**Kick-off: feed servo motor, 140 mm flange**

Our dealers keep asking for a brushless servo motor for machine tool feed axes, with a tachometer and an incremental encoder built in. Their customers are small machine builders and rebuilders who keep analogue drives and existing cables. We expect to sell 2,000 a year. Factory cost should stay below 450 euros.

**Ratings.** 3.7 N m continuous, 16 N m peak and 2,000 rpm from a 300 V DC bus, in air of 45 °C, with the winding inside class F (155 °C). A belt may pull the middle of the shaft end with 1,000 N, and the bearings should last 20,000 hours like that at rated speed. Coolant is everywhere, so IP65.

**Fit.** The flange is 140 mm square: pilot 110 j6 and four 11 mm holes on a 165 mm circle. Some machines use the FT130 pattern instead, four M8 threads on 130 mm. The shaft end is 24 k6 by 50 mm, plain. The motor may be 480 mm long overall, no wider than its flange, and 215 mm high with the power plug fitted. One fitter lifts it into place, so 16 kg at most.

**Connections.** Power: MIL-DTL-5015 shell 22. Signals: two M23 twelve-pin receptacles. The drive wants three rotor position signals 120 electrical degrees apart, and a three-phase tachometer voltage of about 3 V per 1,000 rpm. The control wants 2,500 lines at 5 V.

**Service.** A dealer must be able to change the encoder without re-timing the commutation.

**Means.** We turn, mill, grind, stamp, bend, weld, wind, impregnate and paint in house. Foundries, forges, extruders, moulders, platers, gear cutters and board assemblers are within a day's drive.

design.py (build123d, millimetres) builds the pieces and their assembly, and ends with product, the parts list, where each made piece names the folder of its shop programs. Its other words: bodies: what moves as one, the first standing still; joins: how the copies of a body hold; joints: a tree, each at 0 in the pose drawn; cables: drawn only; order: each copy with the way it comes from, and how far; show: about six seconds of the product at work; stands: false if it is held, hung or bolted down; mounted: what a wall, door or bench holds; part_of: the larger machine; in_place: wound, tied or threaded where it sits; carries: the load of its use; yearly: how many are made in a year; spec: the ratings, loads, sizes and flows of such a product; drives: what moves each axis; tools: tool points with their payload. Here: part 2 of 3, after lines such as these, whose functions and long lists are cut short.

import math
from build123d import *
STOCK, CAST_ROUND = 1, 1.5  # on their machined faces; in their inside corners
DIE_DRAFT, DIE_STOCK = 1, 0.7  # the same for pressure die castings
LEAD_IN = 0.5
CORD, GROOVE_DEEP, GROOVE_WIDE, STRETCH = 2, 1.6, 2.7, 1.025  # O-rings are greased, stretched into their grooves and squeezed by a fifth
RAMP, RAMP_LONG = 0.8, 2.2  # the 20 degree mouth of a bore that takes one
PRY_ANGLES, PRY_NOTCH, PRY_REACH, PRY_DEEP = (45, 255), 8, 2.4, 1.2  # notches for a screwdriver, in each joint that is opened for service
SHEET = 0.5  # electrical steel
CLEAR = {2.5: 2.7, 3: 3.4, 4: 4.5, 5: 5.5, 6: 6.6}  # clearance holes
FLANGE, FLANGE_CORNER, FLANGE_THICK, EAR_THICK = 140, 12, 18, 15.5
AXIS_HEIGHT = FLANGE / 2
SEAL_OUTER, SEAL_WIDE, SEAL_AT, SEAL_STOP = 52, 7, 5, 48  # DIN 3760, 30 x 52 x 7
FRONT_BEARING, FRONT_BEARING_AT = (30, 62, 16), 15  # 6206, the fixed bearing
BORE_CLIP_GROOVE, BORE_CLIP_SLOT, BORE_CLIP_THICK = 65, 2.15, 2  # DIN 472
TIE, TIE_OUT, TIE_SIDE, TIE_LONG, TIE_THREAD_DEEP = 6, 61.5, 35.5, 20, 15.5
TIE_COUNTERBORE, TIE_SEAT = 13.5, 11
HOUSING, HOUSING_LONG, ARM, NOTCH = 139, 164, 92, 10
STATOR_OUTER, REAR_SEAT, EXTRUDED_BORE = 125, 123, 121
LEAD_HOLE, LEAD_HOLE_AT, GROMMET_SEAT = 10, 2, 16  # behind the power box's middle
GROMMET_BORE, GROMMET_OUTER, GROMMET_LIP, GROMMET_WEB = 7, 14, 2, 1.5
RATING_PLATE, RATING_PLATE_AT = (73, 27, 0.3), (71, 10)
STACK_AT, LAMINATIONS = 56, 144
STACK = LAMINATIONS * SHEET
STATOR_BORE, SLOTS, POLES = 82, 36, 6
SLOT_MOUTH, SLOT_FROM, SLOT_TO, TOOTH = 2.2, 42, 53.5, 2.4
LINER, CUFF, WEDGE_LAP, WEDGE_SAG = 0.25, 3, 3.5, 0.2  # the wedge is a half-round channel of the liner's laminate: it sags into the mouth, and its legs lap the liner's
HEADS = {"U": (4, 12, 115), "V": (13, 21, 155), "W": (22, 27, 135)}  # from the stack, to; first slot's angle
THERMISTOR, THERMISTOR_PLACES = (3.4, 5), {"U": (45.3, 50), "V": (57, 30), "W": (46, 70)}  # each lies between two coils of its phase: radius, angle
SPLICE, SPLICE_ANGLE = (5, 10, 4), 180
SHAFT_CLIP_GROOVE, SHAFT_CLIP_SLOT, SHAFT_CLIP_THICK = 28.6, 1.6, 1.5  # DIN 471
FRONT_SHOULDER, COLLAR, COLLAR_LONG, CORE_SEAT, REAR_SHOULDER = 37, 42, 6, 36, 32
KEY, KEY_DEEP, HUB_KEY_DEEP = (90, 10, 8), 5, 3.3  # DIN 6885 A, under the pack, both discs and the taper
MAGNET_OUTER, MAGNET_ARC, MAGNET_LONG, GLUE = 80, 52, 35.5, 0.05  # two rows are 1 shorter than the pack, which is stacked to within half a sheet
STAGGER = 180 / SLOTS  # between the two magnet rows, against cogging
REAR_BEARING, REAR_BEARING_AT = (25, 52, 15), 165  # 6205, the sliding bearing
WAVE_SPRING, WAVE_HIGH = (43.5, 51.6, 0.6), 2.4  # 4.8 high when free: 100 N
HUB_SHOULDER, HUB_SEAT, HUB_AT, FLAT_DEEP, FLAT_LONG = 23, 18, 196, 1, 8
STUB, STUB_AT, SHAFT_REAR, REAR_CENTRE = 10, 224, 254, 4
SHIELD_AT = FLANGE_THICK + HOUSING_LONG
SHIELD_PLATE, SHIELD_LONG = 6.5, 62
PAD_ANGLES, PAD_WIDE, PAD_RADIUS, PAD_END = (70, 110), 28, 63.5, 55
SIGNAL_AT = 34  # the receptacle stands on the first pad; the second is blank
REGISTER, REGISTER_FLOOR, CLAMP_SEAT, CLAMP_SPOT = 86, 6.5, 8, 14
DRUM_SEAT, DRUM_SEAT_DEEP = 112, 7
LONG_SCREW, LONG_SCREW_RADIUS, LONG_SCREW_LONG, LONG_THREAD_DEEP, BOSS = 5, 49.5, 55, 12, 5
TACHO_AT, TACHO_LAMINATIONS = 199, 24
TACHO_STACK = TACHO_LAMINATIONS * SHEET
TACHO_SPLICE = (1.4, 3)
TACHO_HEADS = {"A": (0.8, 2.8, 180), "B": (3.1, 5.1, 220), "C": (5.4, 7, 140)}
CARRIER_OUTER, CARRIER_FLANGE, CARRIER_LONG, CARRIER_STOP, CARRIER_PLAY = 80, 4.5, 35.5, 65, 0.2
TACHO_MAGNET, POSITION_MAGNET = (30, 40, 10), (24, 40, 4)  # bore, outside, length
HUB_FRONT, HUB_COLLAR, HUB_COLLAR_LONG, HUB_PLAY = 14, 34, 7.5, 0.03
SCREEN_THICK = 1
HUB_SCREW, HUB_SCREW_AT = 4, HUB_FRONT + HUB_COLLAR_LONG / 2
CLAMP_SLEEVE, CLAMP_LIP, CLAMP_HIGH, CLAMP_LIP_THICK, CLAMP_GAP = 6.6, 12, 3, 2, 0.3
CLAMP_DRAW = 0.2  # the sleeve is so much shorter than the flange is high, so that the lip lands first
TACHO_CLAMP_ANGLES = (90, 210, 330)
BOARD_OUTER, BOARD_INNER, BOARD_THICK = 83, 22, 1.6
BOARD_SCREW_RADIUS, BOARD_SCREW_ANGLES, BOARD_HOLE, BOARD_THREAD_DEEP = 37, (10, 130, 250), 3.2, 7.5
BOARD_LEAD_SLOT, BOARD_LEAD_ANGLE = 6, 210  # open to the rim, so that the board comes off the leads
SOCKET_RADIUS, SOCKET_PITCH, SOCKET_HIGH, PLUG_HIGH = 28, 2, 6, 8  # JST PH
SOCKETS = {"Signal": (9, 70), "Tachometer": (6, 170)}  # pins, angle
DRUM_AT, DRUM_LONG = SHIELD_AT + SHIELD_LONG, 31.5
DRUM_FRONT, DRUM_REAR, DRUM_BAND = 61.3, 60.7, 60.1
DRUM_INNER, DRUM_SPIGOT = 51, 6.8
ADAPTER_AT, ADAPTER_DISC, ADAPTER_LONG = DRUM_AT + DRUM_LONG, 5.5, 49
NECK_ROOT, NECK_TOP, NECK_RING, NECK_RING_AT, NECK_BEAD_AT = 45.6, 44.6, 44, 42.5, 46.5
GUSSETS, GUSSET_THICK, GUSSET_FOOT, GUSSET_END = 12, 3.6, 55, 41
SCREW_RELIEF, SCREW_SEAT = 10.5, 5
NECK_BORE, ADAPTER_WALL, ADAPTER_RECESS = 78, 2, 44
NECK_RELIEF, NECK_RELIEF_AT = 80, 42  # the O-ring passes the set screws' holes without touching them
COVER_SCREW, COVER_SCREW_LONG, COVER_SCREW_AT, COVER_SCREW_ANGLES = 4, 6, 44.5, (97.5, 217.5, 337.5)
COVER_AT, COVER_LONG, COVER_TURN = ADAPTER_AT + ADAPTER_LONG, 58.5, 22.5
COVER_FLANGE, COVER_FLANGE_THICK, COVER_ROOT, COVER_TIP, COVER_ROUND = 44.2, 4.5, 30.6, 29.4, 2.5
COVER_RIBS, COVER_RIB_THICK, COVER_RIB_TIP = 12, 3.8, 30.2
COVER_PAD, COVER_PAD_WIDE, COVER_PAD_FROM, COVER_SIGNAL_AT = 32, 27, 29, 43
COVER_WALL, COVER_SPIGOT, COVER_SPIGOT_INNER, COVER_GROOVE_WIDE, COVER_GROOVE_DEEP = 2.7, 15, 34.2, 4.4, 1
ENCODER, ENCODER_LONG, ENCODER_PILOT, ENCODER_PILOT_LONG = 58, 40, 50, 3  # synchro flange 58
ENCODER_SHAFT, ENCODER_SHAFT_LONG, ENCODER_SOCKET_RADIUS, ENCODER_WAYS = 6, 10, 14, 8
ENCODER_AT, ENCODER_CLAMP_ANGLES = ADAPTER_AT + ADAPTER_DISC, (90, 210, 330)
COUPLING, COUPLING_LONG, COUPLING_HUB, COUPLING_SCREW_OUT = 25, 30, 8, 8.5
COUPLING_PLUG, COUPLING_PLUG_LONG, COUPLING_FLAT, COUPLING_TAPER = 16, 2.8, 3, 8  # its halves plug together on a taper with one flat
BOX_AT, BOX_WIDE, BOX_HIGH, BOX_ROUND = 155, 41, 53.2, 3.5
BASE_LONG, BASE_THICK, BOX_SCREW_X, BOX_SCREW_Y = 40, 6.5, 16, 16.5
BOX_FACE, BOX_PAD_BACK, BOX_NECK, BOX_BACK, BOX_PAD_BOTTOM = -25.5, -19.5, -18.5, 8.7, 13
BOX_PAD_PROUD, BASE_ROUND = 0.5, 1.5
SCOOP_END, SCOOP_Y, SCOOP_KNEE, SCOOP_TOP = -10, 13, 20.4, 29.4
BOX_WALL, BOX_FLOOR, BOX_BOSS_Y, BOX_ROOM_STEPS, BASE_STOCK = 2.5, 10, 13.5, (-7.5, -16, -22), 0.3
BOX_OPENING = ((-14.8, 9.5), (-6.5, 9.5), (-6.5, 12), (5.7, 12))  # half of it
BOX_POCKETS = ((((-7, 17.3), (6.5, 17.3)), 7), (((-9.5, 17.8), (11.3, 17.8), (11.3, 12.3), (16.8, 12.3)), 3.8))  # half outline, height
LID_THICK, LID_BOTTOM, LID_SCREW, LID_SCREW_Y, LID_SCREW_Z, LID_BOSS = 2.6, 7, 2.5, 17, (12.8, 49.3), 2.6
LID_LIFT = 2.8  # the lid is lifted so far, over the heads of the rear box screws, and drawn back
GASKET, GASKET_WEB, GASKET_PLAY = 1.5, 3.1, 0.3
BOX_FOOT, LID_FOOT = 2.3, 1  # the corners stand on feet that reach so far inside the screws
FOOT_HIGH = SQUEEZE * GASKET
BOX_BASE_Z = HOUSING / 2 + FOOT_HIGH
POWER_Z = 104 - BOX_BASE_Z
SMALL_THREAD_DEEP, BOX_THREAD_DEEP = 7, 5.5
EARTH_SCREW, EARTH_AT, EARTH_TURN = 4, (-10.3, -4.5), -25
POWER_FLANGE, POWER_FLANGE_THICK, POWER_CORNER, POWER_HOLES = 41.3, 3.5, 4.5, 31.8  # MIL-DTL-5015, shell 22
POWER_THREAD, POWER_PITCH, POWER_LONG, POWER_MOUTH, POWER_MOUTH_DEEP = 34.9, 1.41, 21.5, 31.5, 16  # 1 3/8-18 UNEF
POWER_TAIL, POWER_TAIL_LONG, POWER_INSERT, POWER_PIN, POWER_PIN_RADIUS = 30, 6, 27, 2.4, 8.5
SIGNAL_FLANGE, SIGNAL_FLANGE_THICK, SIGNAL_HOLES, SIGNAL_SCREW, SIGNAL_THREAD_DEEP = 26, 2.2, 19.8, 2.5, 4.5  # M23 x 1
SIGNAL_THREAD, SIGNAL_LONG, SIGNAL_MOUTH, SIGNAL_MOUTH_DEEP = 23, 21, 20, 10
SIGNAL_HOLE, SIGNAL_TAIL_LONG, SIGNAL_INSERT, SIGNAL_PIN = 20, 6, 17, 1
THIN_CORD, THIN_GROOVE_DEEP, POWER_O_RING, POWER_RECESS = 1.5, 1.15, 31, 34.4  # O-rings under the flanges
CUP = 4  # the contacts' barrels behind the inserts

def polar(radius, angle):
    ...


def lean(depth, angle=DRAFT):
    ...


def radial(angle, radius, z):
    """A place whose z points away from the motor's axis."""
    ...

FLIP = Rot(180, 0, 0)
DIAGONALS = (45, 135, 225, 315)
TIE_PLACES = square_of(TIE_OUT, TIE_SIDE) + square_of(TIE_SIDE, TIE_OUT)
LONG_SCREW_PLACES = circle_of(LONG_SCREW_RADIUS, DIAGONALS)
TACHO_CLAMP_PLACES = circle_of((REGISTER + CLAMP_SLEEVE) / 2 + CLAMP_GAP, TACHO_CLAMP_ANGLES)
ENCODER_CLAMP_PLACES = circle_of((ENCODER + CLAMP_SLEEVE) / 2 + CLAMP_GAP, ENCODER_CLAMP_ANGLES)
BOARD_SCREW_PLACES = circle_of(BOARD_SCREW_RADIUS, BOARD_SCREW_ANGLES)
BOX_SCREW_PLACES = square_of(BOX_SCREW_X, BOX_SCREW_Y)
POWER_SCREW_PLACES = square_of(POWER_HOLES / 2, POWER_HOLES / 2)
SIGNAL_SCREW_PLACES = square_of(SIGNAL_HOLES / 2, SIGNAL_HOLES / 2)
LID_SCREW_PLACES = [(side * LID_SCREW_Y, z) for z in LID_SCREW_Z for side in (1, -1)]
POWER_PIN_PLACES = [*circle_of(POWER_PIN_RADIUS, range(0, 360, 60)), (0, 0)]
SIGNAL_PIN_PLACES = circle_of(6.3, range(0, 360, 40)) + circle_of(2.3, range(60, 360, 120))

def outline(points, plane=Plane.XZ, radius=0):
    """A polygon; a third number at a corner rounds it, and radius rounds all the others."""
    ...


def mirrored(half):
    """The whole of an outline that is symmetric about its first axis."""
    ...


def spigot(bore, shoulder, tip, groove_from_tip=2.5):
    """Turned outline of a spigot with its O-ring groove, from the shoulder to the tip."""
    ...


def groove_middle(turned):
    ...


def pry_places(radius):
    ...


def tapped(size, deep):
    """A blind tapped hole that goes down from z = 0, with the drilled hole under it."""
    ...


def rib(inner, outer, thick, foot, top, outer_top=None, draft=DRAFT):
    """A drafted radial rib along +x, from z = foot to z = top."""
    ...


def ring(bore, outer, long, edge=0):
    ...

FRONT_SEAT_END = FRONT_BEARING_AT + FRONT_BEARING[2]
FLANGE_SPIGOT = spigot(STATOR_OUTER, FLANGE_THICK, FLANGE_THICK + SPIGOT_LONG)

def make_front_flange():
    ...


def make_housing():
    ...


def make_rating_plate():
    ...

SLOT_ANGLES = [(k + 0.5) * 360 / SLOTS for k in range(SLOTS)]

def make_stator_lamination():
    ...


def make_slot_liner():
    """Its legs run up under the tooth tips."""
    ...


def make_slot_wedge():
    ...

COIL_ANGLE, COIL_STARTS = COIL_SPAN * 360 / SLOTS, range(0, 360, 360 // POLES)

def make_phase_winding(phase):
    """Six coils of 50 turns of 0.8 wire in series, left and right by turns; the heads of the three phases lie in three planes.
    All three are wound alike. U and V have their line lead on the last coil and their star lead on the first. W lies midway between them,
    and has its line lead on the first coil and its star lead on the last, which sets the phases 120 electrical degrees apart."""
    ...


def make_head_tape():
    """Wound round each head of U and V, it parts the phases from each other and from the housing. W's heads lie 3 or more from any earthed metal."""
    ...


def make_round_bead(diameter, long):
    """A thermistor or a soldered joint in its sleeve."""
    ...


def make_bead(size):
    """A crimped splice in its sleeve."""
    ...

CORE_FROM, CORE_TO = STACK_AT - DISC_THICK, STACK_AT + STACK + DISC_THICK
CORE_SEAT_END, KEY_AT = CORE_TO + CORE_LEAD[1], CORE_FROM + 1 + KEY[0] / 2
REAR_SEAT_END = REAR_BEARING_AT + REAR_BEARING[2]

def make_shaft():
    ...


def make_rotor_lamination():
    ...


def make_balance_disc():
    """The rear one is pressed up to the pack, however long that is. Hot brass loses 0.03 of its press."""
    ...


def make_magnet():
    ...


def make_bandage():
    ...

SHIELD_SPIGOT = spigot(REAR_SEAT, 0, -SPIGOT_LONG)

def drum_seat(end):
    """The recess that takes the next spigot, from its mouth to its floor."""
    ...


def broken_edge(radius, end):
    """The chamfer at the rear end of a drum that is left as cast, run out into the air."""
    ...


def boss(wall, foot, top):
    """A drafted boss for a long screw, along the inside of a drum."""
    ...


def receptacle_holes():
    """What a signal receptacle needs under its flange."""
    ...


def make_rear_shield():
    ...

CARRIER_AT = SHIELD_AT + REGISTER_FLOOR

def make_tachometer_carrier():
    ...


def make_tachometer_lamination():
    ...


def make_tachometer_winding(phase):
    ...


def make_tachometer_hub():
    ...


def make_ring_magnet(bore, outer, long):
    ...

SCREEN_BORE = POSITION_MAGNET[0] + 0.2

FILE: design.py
def make_screen_disc():
    """Soft steel that keeps the position magnet's field out of the tachometer."""
    return ring(SCREEN_BORE, POSITION_MAGNET[1], SCREEN_THICK)


def make_hall_board():
    with BuildPart() as board:
        add(ring(BOARD_INNER, BOARD_OUTER, BOARD_THICK))
        with Locations(BOARD_SCREW_PLACES):
            Hole(BOARD_HOLE / 2)
        with BuildSketch():
            SlotArc(Edge.make_line(*[polar(radius, BOARD_LEAD_ANGLE) for radius in (SOCKET_RADIUS, BOARD_OUTER)]), BOARD_LEAD_SLOT)
        extrude(amount=BOARD_THICK, mode=Mode.SUBTRACT)
    return board.part


def plug_outline(pins, play=0):
    """A JST PH housing with the rib that keys it; its row lies along y."""
    half = (pins - 1) * SOCKET_PITCH / 2 + 1.4 + play
    return mirrored([(-1.2 - play, half), (2.2 + play, half), (2.2 + play, 2 + play), (2.8 + play, 2 + play)])


def make_socket(pins):
    with BuildPart() as socket:
        with Locations((0.55, 0, 0)):
            Box(4.5, (pins - 1) * SOCKET_PITCH + 3.9, SOCKET_HIGH, align=(Align.CENTER, Align.CENTER, Align.MIN))
        extrude(outline(plug_outline(pins), Plane.XY.offset(1.5)), SOCKET_HIGH, dir=(0, 0, 1), mode=Mode.SUBTRACT)
    return socket.part


def make_plug(pins):
    with BuildPart() as plug:
        extrude(outline(plug_outline(pins, 0.01), Plane.XY.offset(1.5)), PLUG_HIGH - 1.5, dir=(0, 0, 1))
    return plug.part


def make_clamp():
    """A synchro clamp: its lip, on -x, presses a flange down."""
    with BuildPart() as clamp:
        with Locations((0, 0, CLAMP_DRAW)):
            Cylinder(CLAMP_SLEEVE / 2, CLAMP_HIGH - CLAMP_DRAW, align=(Align.CENTER, Align.CENTER, Align.MIN))
        with BuildSketch(Plane.XY.offset(CLAMP_HIGH)):
            Circle(CLAMP_LIP / 2)
            with Locations((CLAMP_SLEEVE / 2 + 0.1, 0)):
                Rectangle(CLAMP_LIP, CLAMP_LIP, align=(Align.MIN, Align.CENTER), mode=Mode.SUBTRACT)
        extrude(amount=CLAMP_LIP_THICK)
        Hole(BOARD_HOLE / 2)
    return clamp.part


# ---------------------------------------------------------------- feedback housing
DRUM_SPIGOT_TURNED = spigot(DRUM_SEAT, 0, -DRUM_SPIGOT, 2)
DRUM_BAND_AT = DRUM_LONG - DRUM_SEAT_DEEP


def drum_casting():
    """The die parts at the front shoulder."""
    tip, end, floor = -DRUM_SPIGOT - STOCK, DRUM_LONG + STOCK, DRUM_BAND_AT + STOCK
    with BuildPart() as casting:
        revolve(outline([(DRUM_INNER - lean(33), tip), (DRUM_SEAT / 2 + STOCK, tip), (DRUM_SEAT / 2 + STOCK + lean(7), -STOCK, CAST_ROUND), (DRUM_FRONT, -STOCK), (DRUM_REAR, DRUM_BAND_AT - 0.5),
                         (DRUM_BAND + lean(7), DRUM_BAND_AT), (DRUM_BAND, end), (DRUM_SEAT / 2 - STOCK, end), (DRUM_SEAT / 2 - STOCK - lean(7), floor, CAST_ROUND), (DRUM_INNER, floor)]), Axis.Z)
        with Locations([Rot(0, 0, angle) for angle in DIAGONALS]):
            add(boss(DRUM_INNER + 3, tip, floor))
    return casting.part


def make_feedback_housing():
    inside = drum_seat(DRUM_LONG)[-1][0]
    with BuildPart() as drum:
        add(drum_casting())
        revolve(outline([(FLANGE / 2, 0), *DRUM_SPIGOT_TURNED, (inside, -DRUM_SPIGOT), *drum_seat(DRUM_LONG)[::-1], *broken_edge(DRUM_BAND, DRUM_LONG)]), Axis.Z, mode=Mode.INTERSECT)
        with Locations(LONG_SCREW_PLACES):
            Hole(CLEAR[LONG_SCREW] / 2)
        with Locations(pry_places(DRUM_FRONT)):
            Cylinder(PRY_NOTCH / 2, 2 * PRY_DEEP, mode=Mode.SUBTRACT)
    return drum.part


# ---------------------------------------------------------------- encoder adapter
ADAPTER_RIM = [(DRUM_BAND - LEAD_IN, 0), (DRUM_BAND, LEAD_IN), (DRUM_BAND, ADAPTER_DISC + 1.5)]
ADAPTER_BORE = [(NECK_RELIEF / 2 + LEAD_IN, ADAPTER_LONG), (NECK_RELIEF / 2, ADAPTER_LONG - 1.2), (NECK_RELIEF / 2, NECK_RELIEF_AT),
                (NECK_BORE / 2, NECK_RELIEF_AT - (NECK_RELIEF - NECK_BORE) / 2 * RAMP_LONG / RAMP), (NECK_BORE / 2, ADAPTER_DISC),
                (ENCODER_PILOT / 2 + LEAD_IN, ADAPTER_DISC), (ENCODER_PILOT / 2, ADAPTER_DISC - LEAD_IN), (ENCODER_PILOT / 2, -ADAPTER_WALL - 1)]
NECK_BEAD_WIDE, NECK_BEAD_DEEP = 1, 0.4


def adapter_casting():
    """The die parts at the disc's front face."""
    tip, end, bore = -DRUM_SPIGOT - STOCK, ADAPTER_LONG + STOCK, NECK_BORE / 2 - STOCK
    with BuildPart() as casting:
        revolve(outline([(ENCODER_PILOT / 2 - STOCK - lean(9), -ADAPTER_WALL), (ADAPTER_RECESS - 1, -ADAPTER_WALL, 2), (ADAPTER_RECESS, tip), (DRUM_SEAT / 2 + STOCK, tip),
                         (DRUM_SEAT / 2 + STOCK + lean(7), -STOCK, CAST_ROUND), (DRUM_BAND + STOCK, -STOCK), (DRUM_BAND + STOCK - lean(6), ADAPTER_DISC, 2.5), (NECK_ROOT, ADAPTER_DISC, 2),
                         (NECK_TOP, NECK_RING_AT - 0.5), (NECK_RING + lean(7), NECK_RING_AT), (NECK_RING, end), (bore, end),
                         (bore - lean(44), ADAPTER_DISC + STOCK, CAST_ROUND), (ENCODER_PILOT / 2 - STOCK, ADAPTER_DISC + STOCK)]), Axis.Z)
        with PolarLocations(0, GUSSETS):
            add(rib(NECK_BORE / 2 + 1, GUSSET_FOOT, GUSSET_THICK, ADAPTER_DISC - 1, GUSSET_END, NECK_TOP - 0.2, 0.8))
    return casting.part


def make_encoder_adapter():
    with BuildPart() as adapter:
        add(adapter_casting())
        revolve(outline([*DRUM_SPIGOT_TURNED, (ENCODER_PILOT / 2, -DRUM_SPIGOT), *ADAPTER_BORE[-2::-1], *broken_edge(NECK_RING, ADAPTER_LONG)[:2], *ADAPTER_RIM[::-1]]), Axis.Z, mode=Mode.INTERSECT)
        with Locations(Pos(0, 0, NECK_BEAD_AT)):
            add(ring(2 * (NECK_RING - NECK_BEAD_DEEP), FLANGE, NECK_BEAD_WIDE), mode=Mode.SUBTRACT)
        with Locations([Pos(*place, SCREW_SEAT) for place in LONG_SCREW_PLACES]):
            Cylinder(SCREW_RELIEF / 2, ADAPTER_LONG, align=(Align.CENTER, Align.CENTER, Align.MIN), mode=Mode.SUBTRACT)
            Hole(CLEAR[LONG_SCREW] / 2)
        with Locations(ENCODER_CLAMP_PLACES):
            Hole(3 / 2, ADAPTER_DISC + 1)
        with Locations([radial(angle, NECK_RING, COVER_SCREW_AT) for angle in COVER_SCREW_ANGLES]):
            Hole(COVER_SCREW / 2, 6)
        with Locations([*pry_places(DRUM_BAND), *[(*place, ADAPTER_LONG) for place in pry_places(NECK_RING)]]):
            Cylinder(PRY_NOTCH / 2, 2 * PRY_DEEP, mode=Mode.SUBTRACT)
    return adapter.part


# ---------------------------------------------------------------- encoder cover
COVER_SPIGOT_TURNED = spigot(NECK_BORE, 0, -COVER_SPIGOT, 1.7)
COVER_GROOVE_AT = COVER_SCREW_AT - ADAPTER_LONG - COVER_GROOVE_WIDE / 2


def cover_casting():
    """The die parts at the flange's front face."""
    tip, roof, ledge = -COVER_SPIGOT - DIE_STOCK, COVER_LONG - COVER_WALL, COVER_FLANGE_THICK - COVER_WALL
    foot, rib_end = COVER_FLANGE_THICK - 0.5, COVER_LONG - 1.5
    with BuildPart() as casting:
        revolve(outline([(0, tip), (NECK_BORE / 2 + 0.5, tip), (NECK_BORE / 2 + 0.8, -DIE_STOCK, 0.8), (COVER_FLANGE, -DIE_STOCK), (COVER_FLANGE - lean(5, 2), COVER_FLANGE_THICK, 0.5),
                         (COVER_ROOT, COVER_FLANGE_THICK, 1.5), (COVER_TIP, COVER_LONG, COVER_ROUND), (0, COVER_LONG)]), Axis.Z)
        blade = rib(COVER_TIP - 4, COVER_FLANGE - 0.6, COVER_RIB_THICK, foot, rib_end, COVER_RIB_TIP, DIE_DRAFT)
        with Locations([Rot(0, 0, angle) for angle in range(0, 360, 360 // COVER_RIBS)]):
            add(blade)
        # the receptacle's pad takes the place of the top rib's rear half
        with Locations(Pos(0, COVER_PAD, COVER_PAD_FROM)):
            Box(2 * COVER_RIB_THICK, COVER_FLANGE, COVER_LONG, align=(Align.CENTER, Align.MIN, Align.MIN), mode=Mode.SUBTRACT)
        loft([outline(mirrored([(top - 12, half + 6.5), (top, half)]), Plane.XY.offset(z).rotated((0, 0, 90)))
              for z, top, half in ((foot, COVER_PAD + 1.2, COVER_PAD_WIDE / 2 + 0.5), (rib_end + 0.3, COVER_PAD + 0.3, COVER_PAD_WIDE / 2 - 0.5))], ruled=True)
        revolve(outline([(0, tip), (COVER_SPIGOT_INNER + lean(14, 2.5), tip), (COVER_SPIGOT_INNER, ledge, 1.5), (COVER_ROOT - COVER_WALL + 0.1, ledge, 1.5),
                         (COVER_TIP - COVER_WALL - 0.1, roof, 1.5), (0, roof)]), Axis.Z, mode=Mode.SUBTRACT)
    return casting.part


def make_encoder_cover():
    with BuildPart() as cover:
        add(cover_casting())
        revolve(outline([(FLANGE / 2, 0), *COVER_SPIGOT_TURNED, (0, -COVER_SPIGOT), (0, COVER_LONG + 1), (FLANGE / 2, COVER_LONG + 1)]), Axis.Z, mode=Mode.INTERSECT)
        with Locations(Pos(0, 0, COVER_GROOVE_AT)):  # the set screws' tips lie in this groove
            add(ring(NECK_BORE - 2 * COVER_GROOVE_DEEP, FLANGE, COVER_GROOVE_WIDE), mode=Mode.SUBTRACT)
        with Locations(Pos(0, COVER_PAD, COVER_PAD_FROM + 0.5)):
            Box(COVER_FLANGE, 10, COVER_LONG, align=(Align.CENTER, Align.MIN, Align.MIN), mode=Mode.SUBTRACT)
        with Locations(radial(90, COVER_PAD, COVER_SIGNAL_AT)):
            add(receptacle_holes(), mode=Mode.SUBTRACT)
    return cover.part


# ---------------------------------------------------------------- power box
BOX_CAST_BACK = BOX_BACK + DIE_STOCK
BOX_ROOF, BOX_SIDE = BOX_HIGH - BOX_WALL - 0.3, BOX_WIDE / 2 - BOX_WALL
LID_TOP = BOX_HIGH - lean(BOX_WIDE / 2, DIE_DRAFT)
FOOT_X, FOOT_Y, BOX_CAST_UNDER = BOX_SCREW_X - BOX_FOOT, BOX_SCREW_Y - BOX_FOOT, -FOOT_HIGH - DIE_STOCK


def across(half, x, radius=0):
    """A sketch across the box at x, from the half of it on +y, given as (y, z)."""
    return outline([*half, *[(-y, *rest) for y, *rest in reversed(half)]], Plane.YZ.offset(x), radius)


def cruciform(wide, narrow, bottom, low, high, top, radius=0.5):
    """A rectangle with its four corners notched out; it is symmetric about its second axis."""
    half = [(narrow, bottom), (narrow, low), (wide, low), (wide, high), (narrow, high), (narrow, top)]
    return [(way * x, y, radius) for way in (1, -1) for x, y in half[::way]]


def box_room(past=0):
    """What the slide from the rear forms: the wiring room in three steps, and the hole for the receptacle."""
    low, high = LID_SCREW_Z[0] + LID_BOSS, LID_SCREW_Z[1] - LID_BOSS
    boss, scoop, side, roof = LID_SCREW_Y - LID_BOSS, SCOOP_Y - BOX_WALL, BOX_SIDE - 0.5, BOX_ROOF - 0.5
    wide = [(boss, BOX_FLOOR), (boss, low), (BOX_SIDE, low), (BOX_SIDE, high), (BOX_BOSS_Y, high), (BOX_BOSS_Y, BOX_ROOF)]
    narrow = [(scoop, BOX_FLOOR + 0.5), (scoop, SCOOP_KNEE + 0.5), (side, SCOOP_TOP), (side, high - 0.5), (BOX_BOSS_Y - 0.5, high - 0.5), (BOX_BOSS_Y - 0.5, roof)]
    last = [(scoop - 0.3, BOX_PAD_BOTTOM + 3), *[(y - 0.3, z + math.copysign(0.3, POWER_Z - z)) for y, z in narrow[1:]]]
    with BuildPart() as room:
        for half, start, end in zip((wide, narrow, last), (BOX_CAST_BACK, *BOX_ROOM_STEPS), BOX_ROOM_STEPS):
            extrude(across(half, start, 1.2), start - end, dir=(-1, 0, 0), taper=1.5)
        with BuildSketch(Plane.YZ.offset(BOX_ROOM_STEPS[-1])):
            with Locations((0, POWER_Z)):
                Circle(POWER_TAIL / 2 + 0.3)
        extrude(amount=BOX_ROOM_STEPS[-1] - BOX_FACE + DIE_STOCK + past, dir=(-1, 0, 0), taper=1.5)
    return room.part


def box_opening():
    """What the slide from below forms: the way for the leads, and the pockets that thin the base."""
    with BuildPart() as opening:
        for half, top in ((BOX_OPENING, BOX_FLOOR + 1.3), *BOX_POCKETS):
            extrude(outline(mirrored(half)[::-1], Plane.XY.offset(BOX_CAST_UNDER), 1), top - BOX_CAST_UNDER, taper=1.5)
    return opening.part


def box_casting():
    """The die parts down the middle; one slide draws to the rear and one downward."""
    front, half = BOX_FACE - DIE_STOCK, BOX_WIDE / 2
    under, ledge = -FOOT_HIGH - BASE_STOCK - lean(half, DIE_DRAFT), BASE_THICK + BASE_STOCK + lean(half, DIE_DRAFT)
    side = [(-BASE_LONG / 2, under), (BASE_LONG / 2, under), (BASE_LONG / 2, ledge), (BOX_CAST_BACK, ledge), (BOX_CAST_BACK, BOX_HIGH),
            (front, BOX_HIGH), (front, BOX_PAD_BOTTOM), (BOX_NECK, BOX_PAD_BOTTOM), (BOX_NECK, BASE_THICK), (-BASE_LONG / 2, BASE_THICK)]
    with BuildPart() as casting:
        extrude(outline(side), half, dir=(0, 1, 0), taper=DIE_DRAFT)
        edges = casting.faces().sort_by(Axis.Y)[-1].edges()
        fillet([edges.sort_by(Axis.Z)[-1], edges.sort_by_distance((front + 3, half, BOX_PAD_BOTTOM))[0]], BOX_ROUND)
        fillet([casting.faces().sort_by(Axis.Y)[-1].edges().sort_by_distance((way * BASE_LONG / 2, half, BASE_THICK / 2))[0] for way in (1, -1)], BASE_ROUND)
        # the receptacle's pad stands proud of the sides and the top
        top = BOX_HIGH + BOX_PAD_PROUD
        extrude(outline([(front, BOX_PAD_BOTTOM), (BOX_PAD_BACK, BOX_PAD_BOTTOM), (BOX_PAD_BACK, top), (front, top)]), half + BOX_PAD_PROUD, dir=(0, 1, 0), taper=DIE_DRAFT)
        fillet(casting.faces().sort_by(Axis.Y)[-1].edges().filter_by(Axis.X), BOX_ROUND)
        # the scoop over the front screw
        loft([outline([(BOX_PAD_BACK + gap, BASE_THICK), (SCOOP_END - gap, BASE_THICK), (SCOOP_END - gap, top), (BOX_PAD_BACK + gap, top)], Plane.XZ.offset(-y))
              for y, top, gap in ((SCOOP_Y, SCOOP_KNEE, lean(8, 2)), (half, SCOOP_TOP, 0))], ruled=True, mode=Mode.SUBTRACT)
        mirror(about=Plane.XZ)
        add(box_room(1), mode=Mode.SUBTRACT)
        add(box_opening(), mode=Mode.SUBTRACT)
    return casting.part


def make_power_box():
    with BuildPart() as box:
        add(box_casting())
        # the three sealing faces, the feet and the ledge behind are milled
        extrude(outline([(BOX_FACE, -FOOT_HIGH), (BASE_LONG, -FOOT_HIGH), (BASE_LONG, BASE_THICK), (BOX_BACK, BASE_THICK), (BOX_BACK, BOX_HIGH + 1), (BOX_FACE, BOX_HIGH + 1)]), BOX_WIDE, both=True, mode=Mode.INTERSECT)
        extrude(outline(cruciform(BOX_WIDE, FOOT_X, -BOX_WIDE, -FOOT_Y, FOOT_Y, BOX_WIDE, 0), Plane.XY), FOOT_HIGH, dir=(0, 0, -1), mode=Mode.SUBTRACT)
        with Locations(BOX_SCREW_PLACES):
            Hole(CLEAR[3] / 2, BASE_THICK + 1)
        with Locations(Pos(BOX_FACE, 0, POWER_Z) * Rot(0, -90, 0)):  # for the O-ring
            Hole(POWER_RECESS / 2, THIN_GROOVE_DEEP)
        with Locations([Pos(BOX_FACE, y, POWER_Z + z) * Rot(0, -90, 0) for y, z in POWER_SCREW_PLACES[:2]]):
            add(tapped(3, SMALL_THREAD_DEEP), mode=Mode.SUBTRACT)
        with Locations([Pos(BOX_FACE, y, POWER_Z + z) * Rot(0, -90, 0) for y, z in POWER_SCREW_PLACES[2:]]):
            Hole(3 / 2, SMALL_THREAD_DEEP)
        with Locations([Pos(BOX_BACK, y, z) * Rot(0, 90, 0) for y, z in LID_SCREW_PLACES]):
            add(tapped(LID_SCREW, SMALL_THREAD_DEEP), mode=Mode.SUBTRACT)
    return box.part


LID_OUTLINE = [(-BOX_WIDE / 2, LID_BOTTOM, 1.5), (BOX_WIDE / 2, LID_BOTTOM, 1.5), (BOX_WIDE / 2, LID_TOP, BOX_ROUND), (-BOX_WIDE / 2, LID_TOP, BOX_ROUND)]
LID_SCREW_HEAD = 2.24 * LID_SCREW  # ISO 10642
COUNTERSINK = LID_SCREW_HEAD + 0.1


def between_lid_feet(inside, beyond=0, radius=0.5):
    """The lid's outline without its corners, which are cut out so far inside the screws."""
    return cruciform(BOX_WIDE / 2 + beyond, LID_SCREW_Y - inside, LID_BOTTOM - beyond, LID_SCREW_Z[0] + inside, LID_SCREW_Z[1] - inside, LID_TOP + beyond, radius)


def lid_casting():
    """Drawn lying on its gasket face; its x and y are the box's y and z."""
    with BuildPart() as casting:
        extrude(outline(LID_OUTLINE, Plane.XY), LID_THICK, dir=(0, 0, 1), taper=3)
        fillet(casting.faces().sort_by(Axis.Z)[-1].edges(), 0.4)
        # a pilot that enters the box
        with BuildSketch():
            with Locations((0, (BOX_FLOOR + BOX_ROOF - LID_LIFT) / 2)):
                RectangleRounded(2 * BOX_BOSS_Y - 4, BOX_ROOF - BOX_FLOOR - LID_LIFT - 1.4, 3.5)
                RectangleRounded(2 * BOX_BOSS_Y - 8, BOX_ROOF - BOX_FLOOR - LID_LIFT - 5.4, 1.5, mode=Mode.SUBTRACT)
        extrude(amount=-2.5, taper=5)
        fillet([edge for edge in casting.edges().filter_by_position(Axis.Z, -0.01, 0.01) if abs(edge.center().X) < BOX_BOSS_Y and BOX_FLOOR < edge.center().Y < BOX_ROOF], 0.5)
        # the four feet
        with BuildSketch():
            add(outline(LID_OUTLINE, Plane.XY))
            add(outline(between_lid_feet(LID_FOOT, 3, LID_FOOT), Plane.XY), mode=Mode.SUBTRACT)
        extrude(amount=-FOOT_HIGH, taper=5)
    return casting.part


def make_box_lid():
    with BuildPart() as lid:
        add(lid_casting())
        with Locations([Pos(*place, LID_THICK) for place in LID_SCREW_PLACES]):
            CounterSinkHole(CLEAR[LID_SCREW] / 2, COUNTERSINK / 2, counter_sink_angle=90)
    return lid.part


# both gaskets pass inside the screws
BOX_GASKET_OUTLINE = cruciform(BASE_LONG / 2, FOOT_X - GASKET_PLAY, -BOX_WIDE / 2, GASKET_PLAY - FOOT_Y, FOOT_Y - GASKET_PLAY, BOX_WIDE / 2)
LID_GASKET_OUTLINE = between_lid_feet(CLEAR[LID_SCREW] / 2)
BOX_GASKET_WINDOW = [(x, y, 1) for x, y in mirrored(BOX_OPENING)]
GASKET_EAR, WINDOW_SIDE = CLEAR[LID_SCREW] / 2 + GASKET_WEB, BOX_WIDE / 2 - GASKET_WEB
HALF_WINDOW = [(LID_SCREW_Y - GASKET_EAR, LID_BOTTOM + GASKET_WEB), (LID_SCREW_Y - GASKET_EAR, LID_SCREW_Z[0] + GASKET_EAR), (WINDOW_SIDE, LID_SCREW_Z[0] + GASKET_EAR),
               (WINDOW_SIDE, LID_SCREW_Z[1] - GASKET_EAR), (LID_SCREW_Y - GASKET_EAR, LID_SCREW_Z[1] - GASKET_EAR), (LID_SCREW_Y - GASKET_EAR, BOX_ROOF - 0.2)]
LID_GASKET_WINDOW = [(way * y, z, 1) for way in (1, -1) for y, z in HALF_WINDOW[::way]]


def gasket(outer, window):
    with BuildPart() as sheet:
        with BuildSketch():
            add(outline(outer, Plane.XY))
            add(outline(window, Plane.XY), mode=Mode.SUBTRACT)
        extrude(amount=GASKET, dir=(0, 0, 1))
    return sheet.part


def make_box_gasket():
    return gasket(BOX_GASKET_OUTLINE, BOX_GASKET_WINDOW)


def make_lid_gasket():
    return gasket(LID_GASKET_OUTLINE, LID_GASKET_WINDOW)


# ---------------------------------------------------------------- bought parts
def square_flange(side, corner, thick, bore, places, hole):
    with BuildPart() as plate:
        with BuildSketch():
            RectangleRounded(side, side, corner)
            Circle(bore / 2, mode=Mode.SUBTRACT)
            with Locations(places):
                Circle(hole / 2, mode=Mode.SUBTRACT)
        extrude(amount=thick)
    return plate.part


def crests(major, pitch, start, count):
    """The crests of a receptacle's coupling thread, as rings"""
    return [(major / 2 - deep * pitch, start + (k + along) * pitch) for k in range(count) for deep, along in ((0.5, 0), (0, 0.4), (0, 0.6))]


def make_power_receptacle():
    floor = POWER_LONG - POWER_MOUTH_DEEP
    with BuildPart() as shell:
        add(square_flange(POWER_FLANGE, POWER_CORNER, POWER_FLANGE_THICK, POWER_INSERT, POWER_SCREW_PLACES, 3.2))
        revolve(outline([(POWER_INSERT / 2, -POWER_TAIL_LONG), (POWER_TAIL / 2, -POWER_TAIL_LONG), (POWER_TAIL / 2, 1), (POWER_THREAD / 2 - POWER_PITCH / 2, 1),
                         *crests(POWER_THREAD, POWER_PITCH, POWER_FLANGE_THICK + 2, 11), (POWER_THREAD / 2 - POWER_PITCH / 2, POWER_LONG),
                         (POWER_MOUTH / 2, POWER_LONG), (POWER_MOUTH / 2, floor), (POWER_INSERT / 2, floor)]), Axis.Z)
        with Locations((0, POWER_MOUTH / 2 - 0.4, floor)):  # the key
            Box(3, 1.6, POWER_MOUTH_DEEP - 1, align=(Align.CENTER, Align.CENTER, Align.MIN))
    return shell.part

def make_signal_receptacle():
    floor, tail, neck = SIGNAL_LONG - SIGNAL_MOUTH_DEEP, SIGNAL_HOLE / 2 - 0.1, SIGNAL_THREAD / 2 - 0.5
    with BuildPart() as shell:
        add(square_flange(SIGNAL_FLANGE, 3, SIGNAL_FLANGE_THICK, SIGNAL_INSERT, SIGNAL_SCREW_PLACES, CLEAR[SIGNAL_SCREW]))
        revolve(outline([(SIGNAL_INSERT / 2, -SIGNAL_TAIL_LONG), (tail, -SIGNAL_TAIL_LONG), (tail, 1), (neck, 1), (neck, 5.5), (SIGNAL_THREAD / 2, 6), (SIGNAL_THREAD / 2, 11),
                         *crests(SIGNAL_THREAD, 1, 12, 8), (neck, SIGNAL_LONG), (SIGNAL_MOUTH / 2, SIGNAL_LONG), (SIGNAL_MOUTH / 2, floor), (SIGNAL_INSERT / 2, floor)]), Axis.Z)
        add(ring(2 * tail, 2 * tail + 4.2, THIN_GROOVE_DEEP), mode=Mode.SUBTRACT)  # for its O-ring
        with Locations((0, SIGNAL_MOUTH / 2 - 0.2, floor)):  # the key
            Box(1.6, 1, SIGNAL_MOUTH_DEEP - 1, align=(Align.CENTER, Align.CENTER, Align.MIN))
    return shell.part


def make_insert(diameter, tail, face, places, pin):
    with BuildPart() as insert:
        with BuildSketch(Plane.XY.offset(-tail)):
            Circle(diameter / 2 + 0.01)
            with Locations(places):
                Circle(pin / 2 - 0.01, mode=Mode.SUBTRACT)
        extrude(amount=tail + face)
    return insert.part


def make_contact(pin, tail, tip):
    with BuildPart() as contact:
        revolve(outline([(0, -tail - CUP), (0.75 * pin, -tail - CUP), (0.75 * pin, -tail), (pin / 2, -tail), (pin / 2, tip, 0.4 * pin), (0, tip)]), Axis.Z)
    return contact.part


ENCODER_SOCKET = Rot(0, 0, 90 + COVER_TURN) * Pos(-ENCODER_SOCKET_RADIUS, 0, ENCODER_LONG)


def make_encoder():
    with BuildPart() as body:
        revolve(outline([(ENCODER_SHAFT / 2 + 0.05, -ENCODER_PILOT_LONG), (ENCODER_PILOT / 2 - LEAD_IN, -ENCODER_PILOT_LONG), (ENCODER_PILOT / 2 - 0.02, LEAD_IN - ENCODER_PILOT_LONG),
                         (ENCODER_PILOT / 2 - 0.02, 0), (ENCODER / 2, 0), (ENCODER / 2, CLAMP_HIGH), (ENCODER_PILOT / 2, CLAMP_HIGH), (ENCODER_PILOT / 2, 2 * CLAMP_HIGH),
                         (ENCODER / 2, 2 * CLAMP_HIGH), (ENCODER / 2, ENCODER_LONG, 2), (0, ENCODER_LONG), (0, 12), (ENCODER_SHAFT / 2 + 0.05, 12)]), Axis.Z)
        with Locations(ENCODER_SOCKET):
            add(make_socket(ENCODER_WAYS))
    return body.part


def make_encoder_shaft():
    with BuildPart() as spindle:
        with BuildSketch(Plane.XY.offset(-ENCODER_PILOT_LONG - ENCODER_SHAFT_LONG)):
            Circle(ENCODER_SHAFT / 2 - 0.01)
        extrude(amount=ENCODER_PILOT_LONG + ENCODER_SHAFT_LONG + 11.9)
        chamfer(spindle.edges().sort_by(Axis.Z)[0], 0.3)
    return spindle.part


def clamp_hub(bore):
    """A slit hub of the coupling, entered from z = 0; its screw lies along y, with its head toward -y."""
    with BuildPart() as hub:
        revolve(outline([(bore / 2 + LEAD_IN, 0), (COUPLING / 2, 0), (COUPLING / 2, COUPLING_HUB), (bore / 2, COUPLING_HUB), (bore / 2, LEAD_IN)]), Axis.Z)
        Box(COUPLING, 1, COUPLING_HUB - 1, align=(Align.MIN, Align.CENTER, Align.MIN), mode=Mode.SUBTRACT)
        with Locations(Pos(COUPLING_SCREW_OUT, -3, COUPLING_HUB / 2) * Rot(90, 0, 0)):
            Cylinder(3, COUPLING / 2, align=(Align.CENTER, Align.CENTER, Align.MIN), mode=Mode.SUBTRACT)
            add(make_cap_screw(3, 8))
    return hub.part


SOCKET_MOUTH = COUPLING_HUB + COUPLING_PLUG_LONG + 0.5


def coupling_plug(long, grow=0):
    """The taper, from the socket's mouth forward."""
    with BuildPart() as plug:
        with BuildSketch(Plane.XY.offset(SOCKET_MOUTH)):
            Circle(COUPLING_PLUG / 2 + grow)
            with Locations((COUPLING_PLUG / 2 - COUPLING_FLAT + grow, 0)):
                Rectangle(COUPLING_PLUG, COUPLING_PLUG, align=(Align.MIN, Align.CENTER), mode=Mode.SUBTRACT)
        extrude(amount=-long, taper=COUPLING_TAPER)
    return plug.part


def make_coupling_hub():
    """The half on the motor's shaft, with the socket."""
    with BuildPart() as hub:
        add(clamp_hub(STUB))
        with BuildSketch(Plane.XY.offset(COUPLING_HUB)):
            Circle(COUPLING / 2)
        extrude(amount=SOCKET_MOUTH - COUPLING_HUB)
        add(coupling_plug(SOCKET_MOUTH - COUPLING_HUB), mode=Mode.SUBTRACT)
    return hub.part


def make_coupling():
    """The half on the encoder's shaft. Its bellows is 1 longer when free: it presses the plug home without play, as soon as the flats meet."""
    outer, front, rear = COUPLING / 2, SOCKET_MOUTH + 2, COUPLING_LONG - COUPLING_HUB
    folds = [(r, front + (k + along) * (rear - front) / 4) for k in range(4) for r, along in ((outer - 4, 0), (outer - 4, 0.15), (outer - 0.5, 0.3), (outer - 0.5, 0.7), (outer - 4, 0.85))]
    with BuildPart() as coupling:
        revolve(outline([(0, SOCKET_MOUTH + 0.5), (outer, SOCKET_MOUTH + 0.5), (outer, front), *folds, (outer - 4, rear), (outer - 5, rear), (outer - 5, front), (0, front)]), Axis.Z)
        plug = coupling_plug(COUPLING_PLUG_LONG, 0.01)
        add(plug)
        extrude(plug.faces().sort_by(Axis.Z)[-1], 0.5)
        with Locations(Pos(0, 0, COUPLING_LONG) * FLIP):
            add(clamp_hub(ENCODER_SHAFT))
    return coupling.part


RACE, BALL = 0.32, 0.59  # shares of a ball bearing's section: a ring, a ball


def ball_track(bore, outer, wide, play=0):
    """The balls as one ring"""
    return Pos(0, 0, wide / 2) * Torus((bore + outer) / 4, BALL * (outer - bore) / 4 + play, mode=Mode.PRIVATE)


def make_inner_ring(bore, outer, wide):
    with BuildPart() as part:
        add(ring(bore, bore + RACE * (outer - bore), wide, 0.3))
        add(ball_track(bore, outer, wide, 0.04), mode=Mode.SUBTRACT)
    return part.part


def make_outer_ring(bore, outer, wide):
    """With the balls, cage and both seals."""
    inner, land = (bore + RACE * (outer - bore)) / 2 + 0.25, (outer - RACE * (outer - bore)) / 2
    with BuildPart() as part:
        revolve(outline([(inner, 0.3), (land, 0.3), (land, 0), (outer / 2 - 0.3, 0), (outer / 2, 0.3), (outer / 2, wide - 0.3), (outer / 2 - 0.3, wide), (land, wide), (land, wide - 0.3), (inner, wide - 0.3)]), Axis.Z)
        add(ball_track(bore, outer, wide))
    return part.part


def make_shaft_seal():
    """Its closed side is z = 0; the open side, with the garter spring, faces the driven machine."""
    r, h, w = FRONT_BEARING[0] / 2, (SEAL_OUTER - FRONT_BEARING[0]) / 2, SEAL_WIDE
    case = [(0.93, 0), (1, 0.1), (1, 0.9), (0.93, 1), (0.8, 1), (0.77, 0.95), (0.77, 0.28)]
    lip = [(0.3, 0.28), (0.25, 0.42), (0.3, 0.56), (0.3, 0.76), (0.36, 0.8), (0.36, 0.88), (0.3, 0.95), (0.23, 0.95), (0, 0.72), (0.205, 0.28), (0.22, 0)]
    with BuildPart() as seal:
        with BuildSketch(Plane.XZ):
            Polygon(*[(r + a * h, b * w) for a, b in case], *[(r + a * w, b * w) for a, b in lip], align=None)
            with Locations((r + 0.34 * w, 0.66 * w)):
                Circle(0.07 * w)
        revolve(axis=Axis.Z)
    return seal.part


def make_wave_spring():
    bore, outer, thick = WAVE_SPRING
    wave = (WAVE_HIGH - thick) / 2
    edges = [Edge.make_spline([(*polar(d / 2, a), wave + wave * math.cos(math.radians(3 * a))) for a in range(0, 360, 10)], periodic=True) for d in (bore, outer)]
    with BuildPart() as spring:
        extrude(Face.make_surface_from_curves(*edges), amount=thick, dir=(0, 0, 1))
    return spring.part


def make_bore_circlip():
    outer, lug, wide, hole, gap = BORE_CLIP_GROOVE / 2, 7.3, 5.5, 2.5, 8.1
    reach, aside = outer - lug + hole, gap / 2 + hole
    turn = math.asin(aside / reach)
    with BuildPart() as clip:
        with BuildSketch() as flat:
            Circle(outer + wide)
            with Locations((0, -0.2 * wide)):
                Circle(outer - 0.8 * wide, mode=Mode.SUBTRACT)
            with Locations(Rot(0, 0, math.degrees(turn)) * Pos(-gap / 4, -outer)):
                Rectangle(2 * hole + gap / 2, 2 * lug)
            mirror(about=Plane.YZ)
            Circle(outer, mode=Mode.INTERSECT)
            Rectangle(gap, 2 * outer, align=(Align.CENTER, Align.MAX), mode=Mode.SUBTRACT)
            fillet(flat.vertices(), 0.2 * wide)
            with Locations([(side * aside, -reach * math.cos(turn)) for side in (-1, 1)]):
                Circle(hole / 2, mode=Mode.SUBTRACT)
        extrude(amount=BORE_CLIP_THICK)
    return clip.part


def make_shaft_circlip(groove, thick, lug, wide, hole):
    inner, ear, gap = groove / 2, 2 * hole, 4.2
    aside = (gap + ear) / 2
    with BuildPart() as clip:
        with BuildSketch() as flat:
            with Locations((0, 0.2 * wide)):
                Circle(inner + 0.8 * wide)
            with Locations((-aside, -0.6 * inner), (aside, -0.6 * inner)):
                Rectangle(ear, inner + lug, align=(Align.CENTER, Align.MAX))
            Circle(inner + lug, mode=Mode.INTERSECT)
            Circle(inner, mode=Mode.SUBTRACT)
            Rectangle(gap, inner + 2 * lug, align=(Align.CENTER, Align.MAX), mode=Mode.SUBTRACT)
            fillet(flat.vertices(), 0.15 * wide)
            with Locations([(side * aside, -math.sqrt((inner + lug - hole) ** 2 - aside**2)) for side in (-1, 1)]):
                Circle(hole / 2, mode=Mode.SUBTRACT)
        extrude(amount=thick)
    return clip.part


def make_key():
    with BuildPart() as key:
        with BuildSketch():
            SlotOverall(*KEY[:2])
        extrude(amount=KEY[2])
        chamfer(key.faces().sort_by(Axis.Z)[0].edges() + key.faces().sort_by(Axis.Z)[-1].edges(), 0.4)
    return key.part


def make_o_ring(bore, cord=CORD):
    with BuildPart() as seal:
        Torus((bore + cord) / 2, cord / 2)
    return seal.part


def screw(head, size, long, key, top, deep):
    """A head's outline over a shank with a chamfered tip, and a hexagon socket."""
    tip = 0.12 * size
    with BuildPart() as part:
        revolve(outline([(0, top), *head, (size / 2, tip - long), (size / 2 - tip, -long), (0, -long)]), Axis.Z)
        with BuildSketch(Plane.XY.offset(top)):
            RegularPolygon(key / 2, 6, major_radius=False)
        extrude(amount=-deep, mode=Mode.SUBTRACT)
    return part.part


def make_cap_screw(size, long):
    head, key = {2.5: (4.5, 2), 3: (5.5, 2.5), 4: (7, 3), 5: (8.5, 4), 6: (10, 5)}[size]
    return screw([(0.45 * head, size), (head / 2, 0.9 * size), (head / 2, 0), (size / 2, 0)], size, long, key, size, 0.55 * size)


def make_button_screw(size, long):
    head, high, key = {2.5: (4.7, 1.4, 1.5), 3: (5.7, 1.65, 2), 4: (7.6, 2.2, 2.5)}[size]
    return screw([(0.3 * head, high), (head / 2, 0.3 * high, 0.6 * high), (head / 2, 0), (size / 2, 0)], size, long, key, high, 0.65 * high)


def make_countersunk_screw(long):
    return screw([(LID_SCREW_HEAD / 2, 0), (LID_SCREW / 2, (LID_SCREW - LID_SCREW_HEAD) / 2)], LID_SCREW, long, 1.5, 0, 1.1)


def make_set_screw(size, long):
    return screw([(size / 2, 0)], size, long, size / 2, 0, 1.95)


def make_grommet():
    """The outer face of the web that it sits in is z = 0."""
    bore, neck, lip, edge = GROMMET_BORE / 2, LEAD_HOLE / 2, GROMMET_OUTER / 2, 0.4 * GROMMET_LIP
    top, bottom = GROMMET_LIP, -GROMMET_WEB - GROMMET_LIP
    with BuildPart() as grommet:
        revolve(outline([(bore, top, edge / 2), (lip, top, edge), (lip, 0, edge), (neck, 0), (neck, -GROMMET_WEB), (lip, -GROMMET_WEB, edge), (lip, bottom, edge), (bore, bottom, edge / 2)]), Axis.Z)
    return grommet.part


TERMINAL_THICK, TERMINAL_LONG, TERMINAL_BARREL = 0.8, 10, 3.4  # DIN 46234, 4-1
LOCK_WASHER = (4.3, 8, 0.5)  # DIN 6797 A; its teeth, which bite through the paint, are not drawn


def make_ring_terminal():
    with BuildPart() as terminal:
        with BuildSketch():
            Circle(4)
            Rectangle(6, 2.8, align=(Align.MIN, Align.CENTER))
            Circle(4.3 / 2, mode=Mode.SUBTRACT)
        extrude(amount=TERMINAL_THICK)
        with BuildSketch(Plane.YZ.offset(TERMINAL_LONG)):
            with Locations((0, TERMINAL_BARREL / 2)):
                Circle(TERMINAL_BARREL / 2)
                Circle(TERMINAL_BARREL / 2 - TERMINAL_THICK + 0.05, mode=Mode.SUBTRACT)
        extrude(amount=-4.8)
    return terminal.part


# ---------------------------------------------------------------- where the pieces stand
MOTOR = Location(Plane(origin=(0, 0, AXIS_HEIGHT), x_dir=(0, 1, 0), z_dir=(1, 0, 0)))
ROTOR_TURN = PAD_ANGLES[0]  # the hub's set screw faces the receptacle's hole, which a key passes through
WASHER = 1  # copper sealing rings


def station(z, turn=0):
    return MOTOR * Pos(0, 0, z) * Rot(0, 0, turn)


BOX = Pos(BOX_AT, 0, AXIS_HEIGHT + BOX_BASE_Z)
BEHIND_BOX = BOX * Location(Plane.YZ.offset(BOX_BACK))
LID = BEHIND_BOX * Pos(0, 0, FOOT_HIGH)
POWER = BOX * Pos(BOX_FACE, 0, POWER_Z) * Rot(0, -90, 0)
SIGNALS = [station(SHIELD_AT) * radial(PAD_ANGLES[0], PAD_RADIUS, SIGNAL_AT), station(COVER_AT, COVER_TURN) * radial(90, COVER_PAD, COVER_SIGNAL_AT)]
EARTH = Pos(BOX_AT + EARTH_AT[0], EARTH_AT[1], AXIS_HEIGHT + HOUSING / 2 + LOCK_WASHER[2]) * Rot(0, 0, EARTH_TURN)
BOARD_AT = CARRIER_AT + CARRIER_LONG
BOARD_TOP = BOARD_AT + BOARD_THICK
SOCKET_PLACES = {name: station(BOARD_TOP, angle) * Pos(SOCKET_RADIUS, 0, 0) for name, (_, angle) in SOCKETS.items()}
HEAD_END, SLOT_MIDDLE = STACK_AT + STACK + HEADS["W"][1], (SLOT_FROM + SLOT_TO) / 2
THERMISTOR_SEATS = {phase: station(STACK_AT + STACK + (sum(HEADS[phase][:2]) - THERMISTOR[1]) / 2, angle) * Pos(radius, 0, 0) for phase, (radius, angle) in THERMISTOR_PLACES.items()}
TAPE_PLACES = [place for low, _, first in (HEADS["U"], HEADS["V"]) for a in COIL_STARTS
               for place in (station(STACK_AT - low, first + a + COIL_ANGLE) * FLIP, station(STACK_AT + STACK + low, first + a))]
# both ends of each tachometer winding: phase, radius and angle of the splice; where its lead lies in the board's slot, out and aside
TACHO_ENDS = [("A", 31, 205, 31, -2.2), ("A", 31, 208.5, 31, -0.8), ("B", 31, 217, 31, 0.6), ("B", 31, 220.5, 31, 1.9), ("C", 25.6, 205, 26.6, -1.3), ("C", 28, 204, 28, -2.1)]
TACHO_SPLICE_PLACES = [station(TACHO_AT + TACHO_STACK + TACHO_HEADS[phase][1], angle) * Pos(radius, 0, 0) for phase, radius, angle, _, _ in TACHO_ENDS]
MAGNET_PLACES = [(STACK_AT + (row + 0.5) * STACK / 2 - MAGNET_LONG / 2, ROTOR_TURN + (k + 0.5) * 360 / POLES + (row - 0.5) * STAGGER) for row in (0, 1) for k in range(POLES)]
CLAMP_PLACES = ([station(SHIELD_AT + CLAMP_SEAT) * Pos(place) * Rot(0, 0, angle) for place, angle in zip(TACHO_CLAMP_PLACES, TACHO_CLAMP_ANGLES)]
                + [station(ENCODER_AT) * Pos(place) * Rot(0, 0, angle) for place, angle in zip(ENCODER_CLAMP_PLACES, ENCODER_CLAMP_ANGLES)])
HUB_REAR = HUB_AT + HUB_FRONT + HUB_COLLAR_LONG
O_RINGS = {"Front": STATOR_OUTER, "Shield": REAR_SEAT, "Drum": DRUM_SEAT, "Cover": NECK_BORE}  # the bores that they seal

if __name__ == "__main__":
    stator_lamination, rotor_lamination, tachometer_lamination = make_stator_lamination(), make_rotor_lamination(), make_tachometer_lamination()
    liner, wedge, magnet, disc, clamp = make_slot_liner(), make_slot_wedge(), make_magnet(), make_balance_disc(), make_clamp()
    o_ring = {name: make_o_ring(bore - 2 * GROOVE_DEEP) for name, bore in O_RINGS.items()}
    signal_receptacle, signal_seal = make_signal_receptacle(), make_o_ring(SIGNAL_HOLE, THIN_CORD)
    signal_insert = make_insert(SIGNAL_INSERT, SIGNAL_TAIL_LONG, SIGNAL_LONG - SIGNAL_MOUTH_DEEP, SIGNAL_PIN_PLACES, SIGNAL_PIN)
    power_insert = make_insert(POWER_INSERT, POWER_TAIL_LONG, POWER_LONG - POWER_MOUTH_DEEP, POWER_PIN_PLACES, POWER_PIN)
    signal_pin, power_pin = make_contact(SIGNAL_PIN, SIGNAL_TAIL_LONG, SIGNAL_LONG - 2), make_contact(POWER_PIN, POWER_TAIL_LONG, POWER_LONG - 5)
    tie_screw, long_screw, signal_screw = make_cap_screw(TIE, TIE_LONG), make_cap_screw(LONG_SCREW, LONG_SCREW_LONG), make_button_screw(SIGNAL_SCREW, 6)
    m3x8, power_screw, m3x12, lid_screw = make_cap_screw(3, 8), make_button_screw(3, 8), make_cap_screw(3, 12), make_countersunk_screw(10)
    cover_screw, screw_seal = make_set_screw(COVER_SCREW, COVER_SCREW_LONG), ring(LONG_SCREW + 0.2, 9, WASHER)
    head_tape, thermistor, tachometer_splice = make_head_tape(), make_round_bead(*THERMISTOR), make_round_bead(*TACHO_SPLICE)
    assembly = Compound(children=[
        station(0) * make_front_flange(),  # Front flange-1
        station(FLANGE_THICK) * make_housing(),  # Housing-1
        station(SHIELD_AT) * make_rear_shield(),  # Rear shield-1
        station(DRUM_AT) * make_feedback_housing(),  # Feedback housing-1
        station(ADAPTER_AT) * make_encoder_adapter(),  # Encoder adapter-1
        station(COVER_AT, COVER_TURN) * make_encoder_cover(),  # Encoder cover-1
        Pos(*RATING_PLATE_AT, AXIS_HEIGHT + HOUSING / 2) * make_rating_plate(),  # Rating plate-1
        *[station(STACK_AT + k * SHEET) * stator_lamination for k in range(LAMINATIONS)],  # Stator lamination
        *[station(STACK_AT - CUFF, angle) * liner for angle in SLOT_ANGLES],  # Slot liner
        *[station(STACK_AT - CUFF, angle) * wedge for angle in SLOT_ANGLES],  # Slot wedge
        station(STACK_AT, HEADS["U"][2]) * make_phase_winding("U"),  # Winding U-1
        station(STACK_AT, HEADS["V"][2]) * make_phase_winding("V"),  # Winding V-1
        station(STACK_AT, HEADS["W"][2]) * make_phase_winding("W"),  # Winding W-1
        *[place * head_tape for place in TAPE_PLACES],  # Head tape
        *[place * thermistor for place in THERMISTOR_SEATS.values()],  # Thermistor
        station(HEAD_END, SPLICE_ANGLE) * Pos(SLOT_MIDDLE, 0, 0) * make_bead(SPLICE),  # Star point splice-1
        station(0, ROTOR_TURN) * make_shaft(),  # Shaft-1
        MOTOR * radial(ROTOR_TURN, CORE_SEAT / 2 - KEY_DEEP, KEY_AT) * make_key(),  # Key-1
        *[station(STACK_AT + k * SHEET, ROTOR_TURN) * rotor_lamination for k in range(LAMINATIONS)],  # Rotor lamination
        *[station(z, ROTOR_TURN) * disc for z in (CORE_FROM, STACK_AT + STACK)],  # Balance disc
        *[station(*place) * magnet for place in MAGNET_PLACES],  # Magnet
        station(STACK_AT) * make_bandage(),  # Bandage-1
        station(FRONT_BEARING_AT) * make_inner_ring(*FRONT_BEARING),  # Front bearing inner ring-1
        station(FRONT_BEARING_AT) * make_outer_ring(*FRONT_BEARING),  # Front bearing outer ring-1
        station(REAR_BEARING_AT) * make_inner_ring(*REAR_BEARING),  # Rear bearing inner ring-1
        station(REAR_BEARING_AT) * make_outer_ring(*REAR_BEARING),  # Rear bearing outer ring-1
        station(FRONT_SEAT_END) * make_bore_circlip(),  # Bore circlip-1
        station(FRONT_BEARING_AT - SHAFT_CLIP_THICK) * make_shaft_circlip(SHAFT_CLIP_GROOVE, SHAFT_CLIP_THICK, 5, 3.5, 2),  # Shaft circlip-1
        station(REAR_SEAT_END) * make_wave_spring(),  # Wave spring-1
        station(SEAL_AT + SEAL_WIDE) * FLIP * make_shaft_seal(),  # Shaft seal-1
        station(groove_middle(FLANGE_SPIGOT)) * o_ring["Front"],  # Front O-ring-1
        station(SHIELD_AT + groove_middle(SHIELD_SPIGOT)) * o_ring["Shield"],  # Shield O-ring-1
        *[station(z + groove_middle(DRUM_SPIGOT_TURNED)) * o_ring["Drum"] for z in (DRUM_AT, ADAPTER_AT)],  # Drum O-ring
        station(COVER_AT + groove_middle(COVER_SPIGOT_TURNED)) * o_ring["Cover"],  # Cover O-ring-1
        *[station(TIE_SEAT) * Pos(place) * FLIP * tie_screw for place in TIE_PLACES],  # Housing screw
        *[station(SHIELD_AT + SHIELD_PLATE) * Pos(place) * tie_screw for place in TIE_PLACES],  # Housing screw
        station(HUB_AT, ROTOR_TURN) * make_tachometer_hub(),  # Tachometer hub-1
        MOTOR * radial(ROTOR_TURN, HUB_SEAT / 2 - FLAT_DEEP + 8, HUB_AT + HUB_SCREW_AT) * make_set_screw(HUB_SCREW, 8),  # Hub set screw-1
        station(HUB_AT + HUB_FRONT - TACHO_MAGNET[2], ROTOR_TURN) * make_ring_magnet(*TACHO_MAGNET),  # Tachometer magnet-1
        station(HUB_REAR) * make_screen_disc(),  # Screen disc-1
        station(HUB_REAR + SCREEN_THICK, ROTOR_TURN) * make_ring_magnet(*POSITION_MAGNET),  # Position magnet-1
        station(CARRIER_AT) * make_tachometer_carrier(),  # Tachometer carrier-1
        *[station(TACHO_AT + k * SHEET) * tachometer_lamination for k in range(TACHO_LAMINATIONS)],  # Tachometer lamination
        station(TACHO_AT, TACHO_HEADS["A"][2]) * make_tachometer_winding("A"),  # Tachometer winding A-1
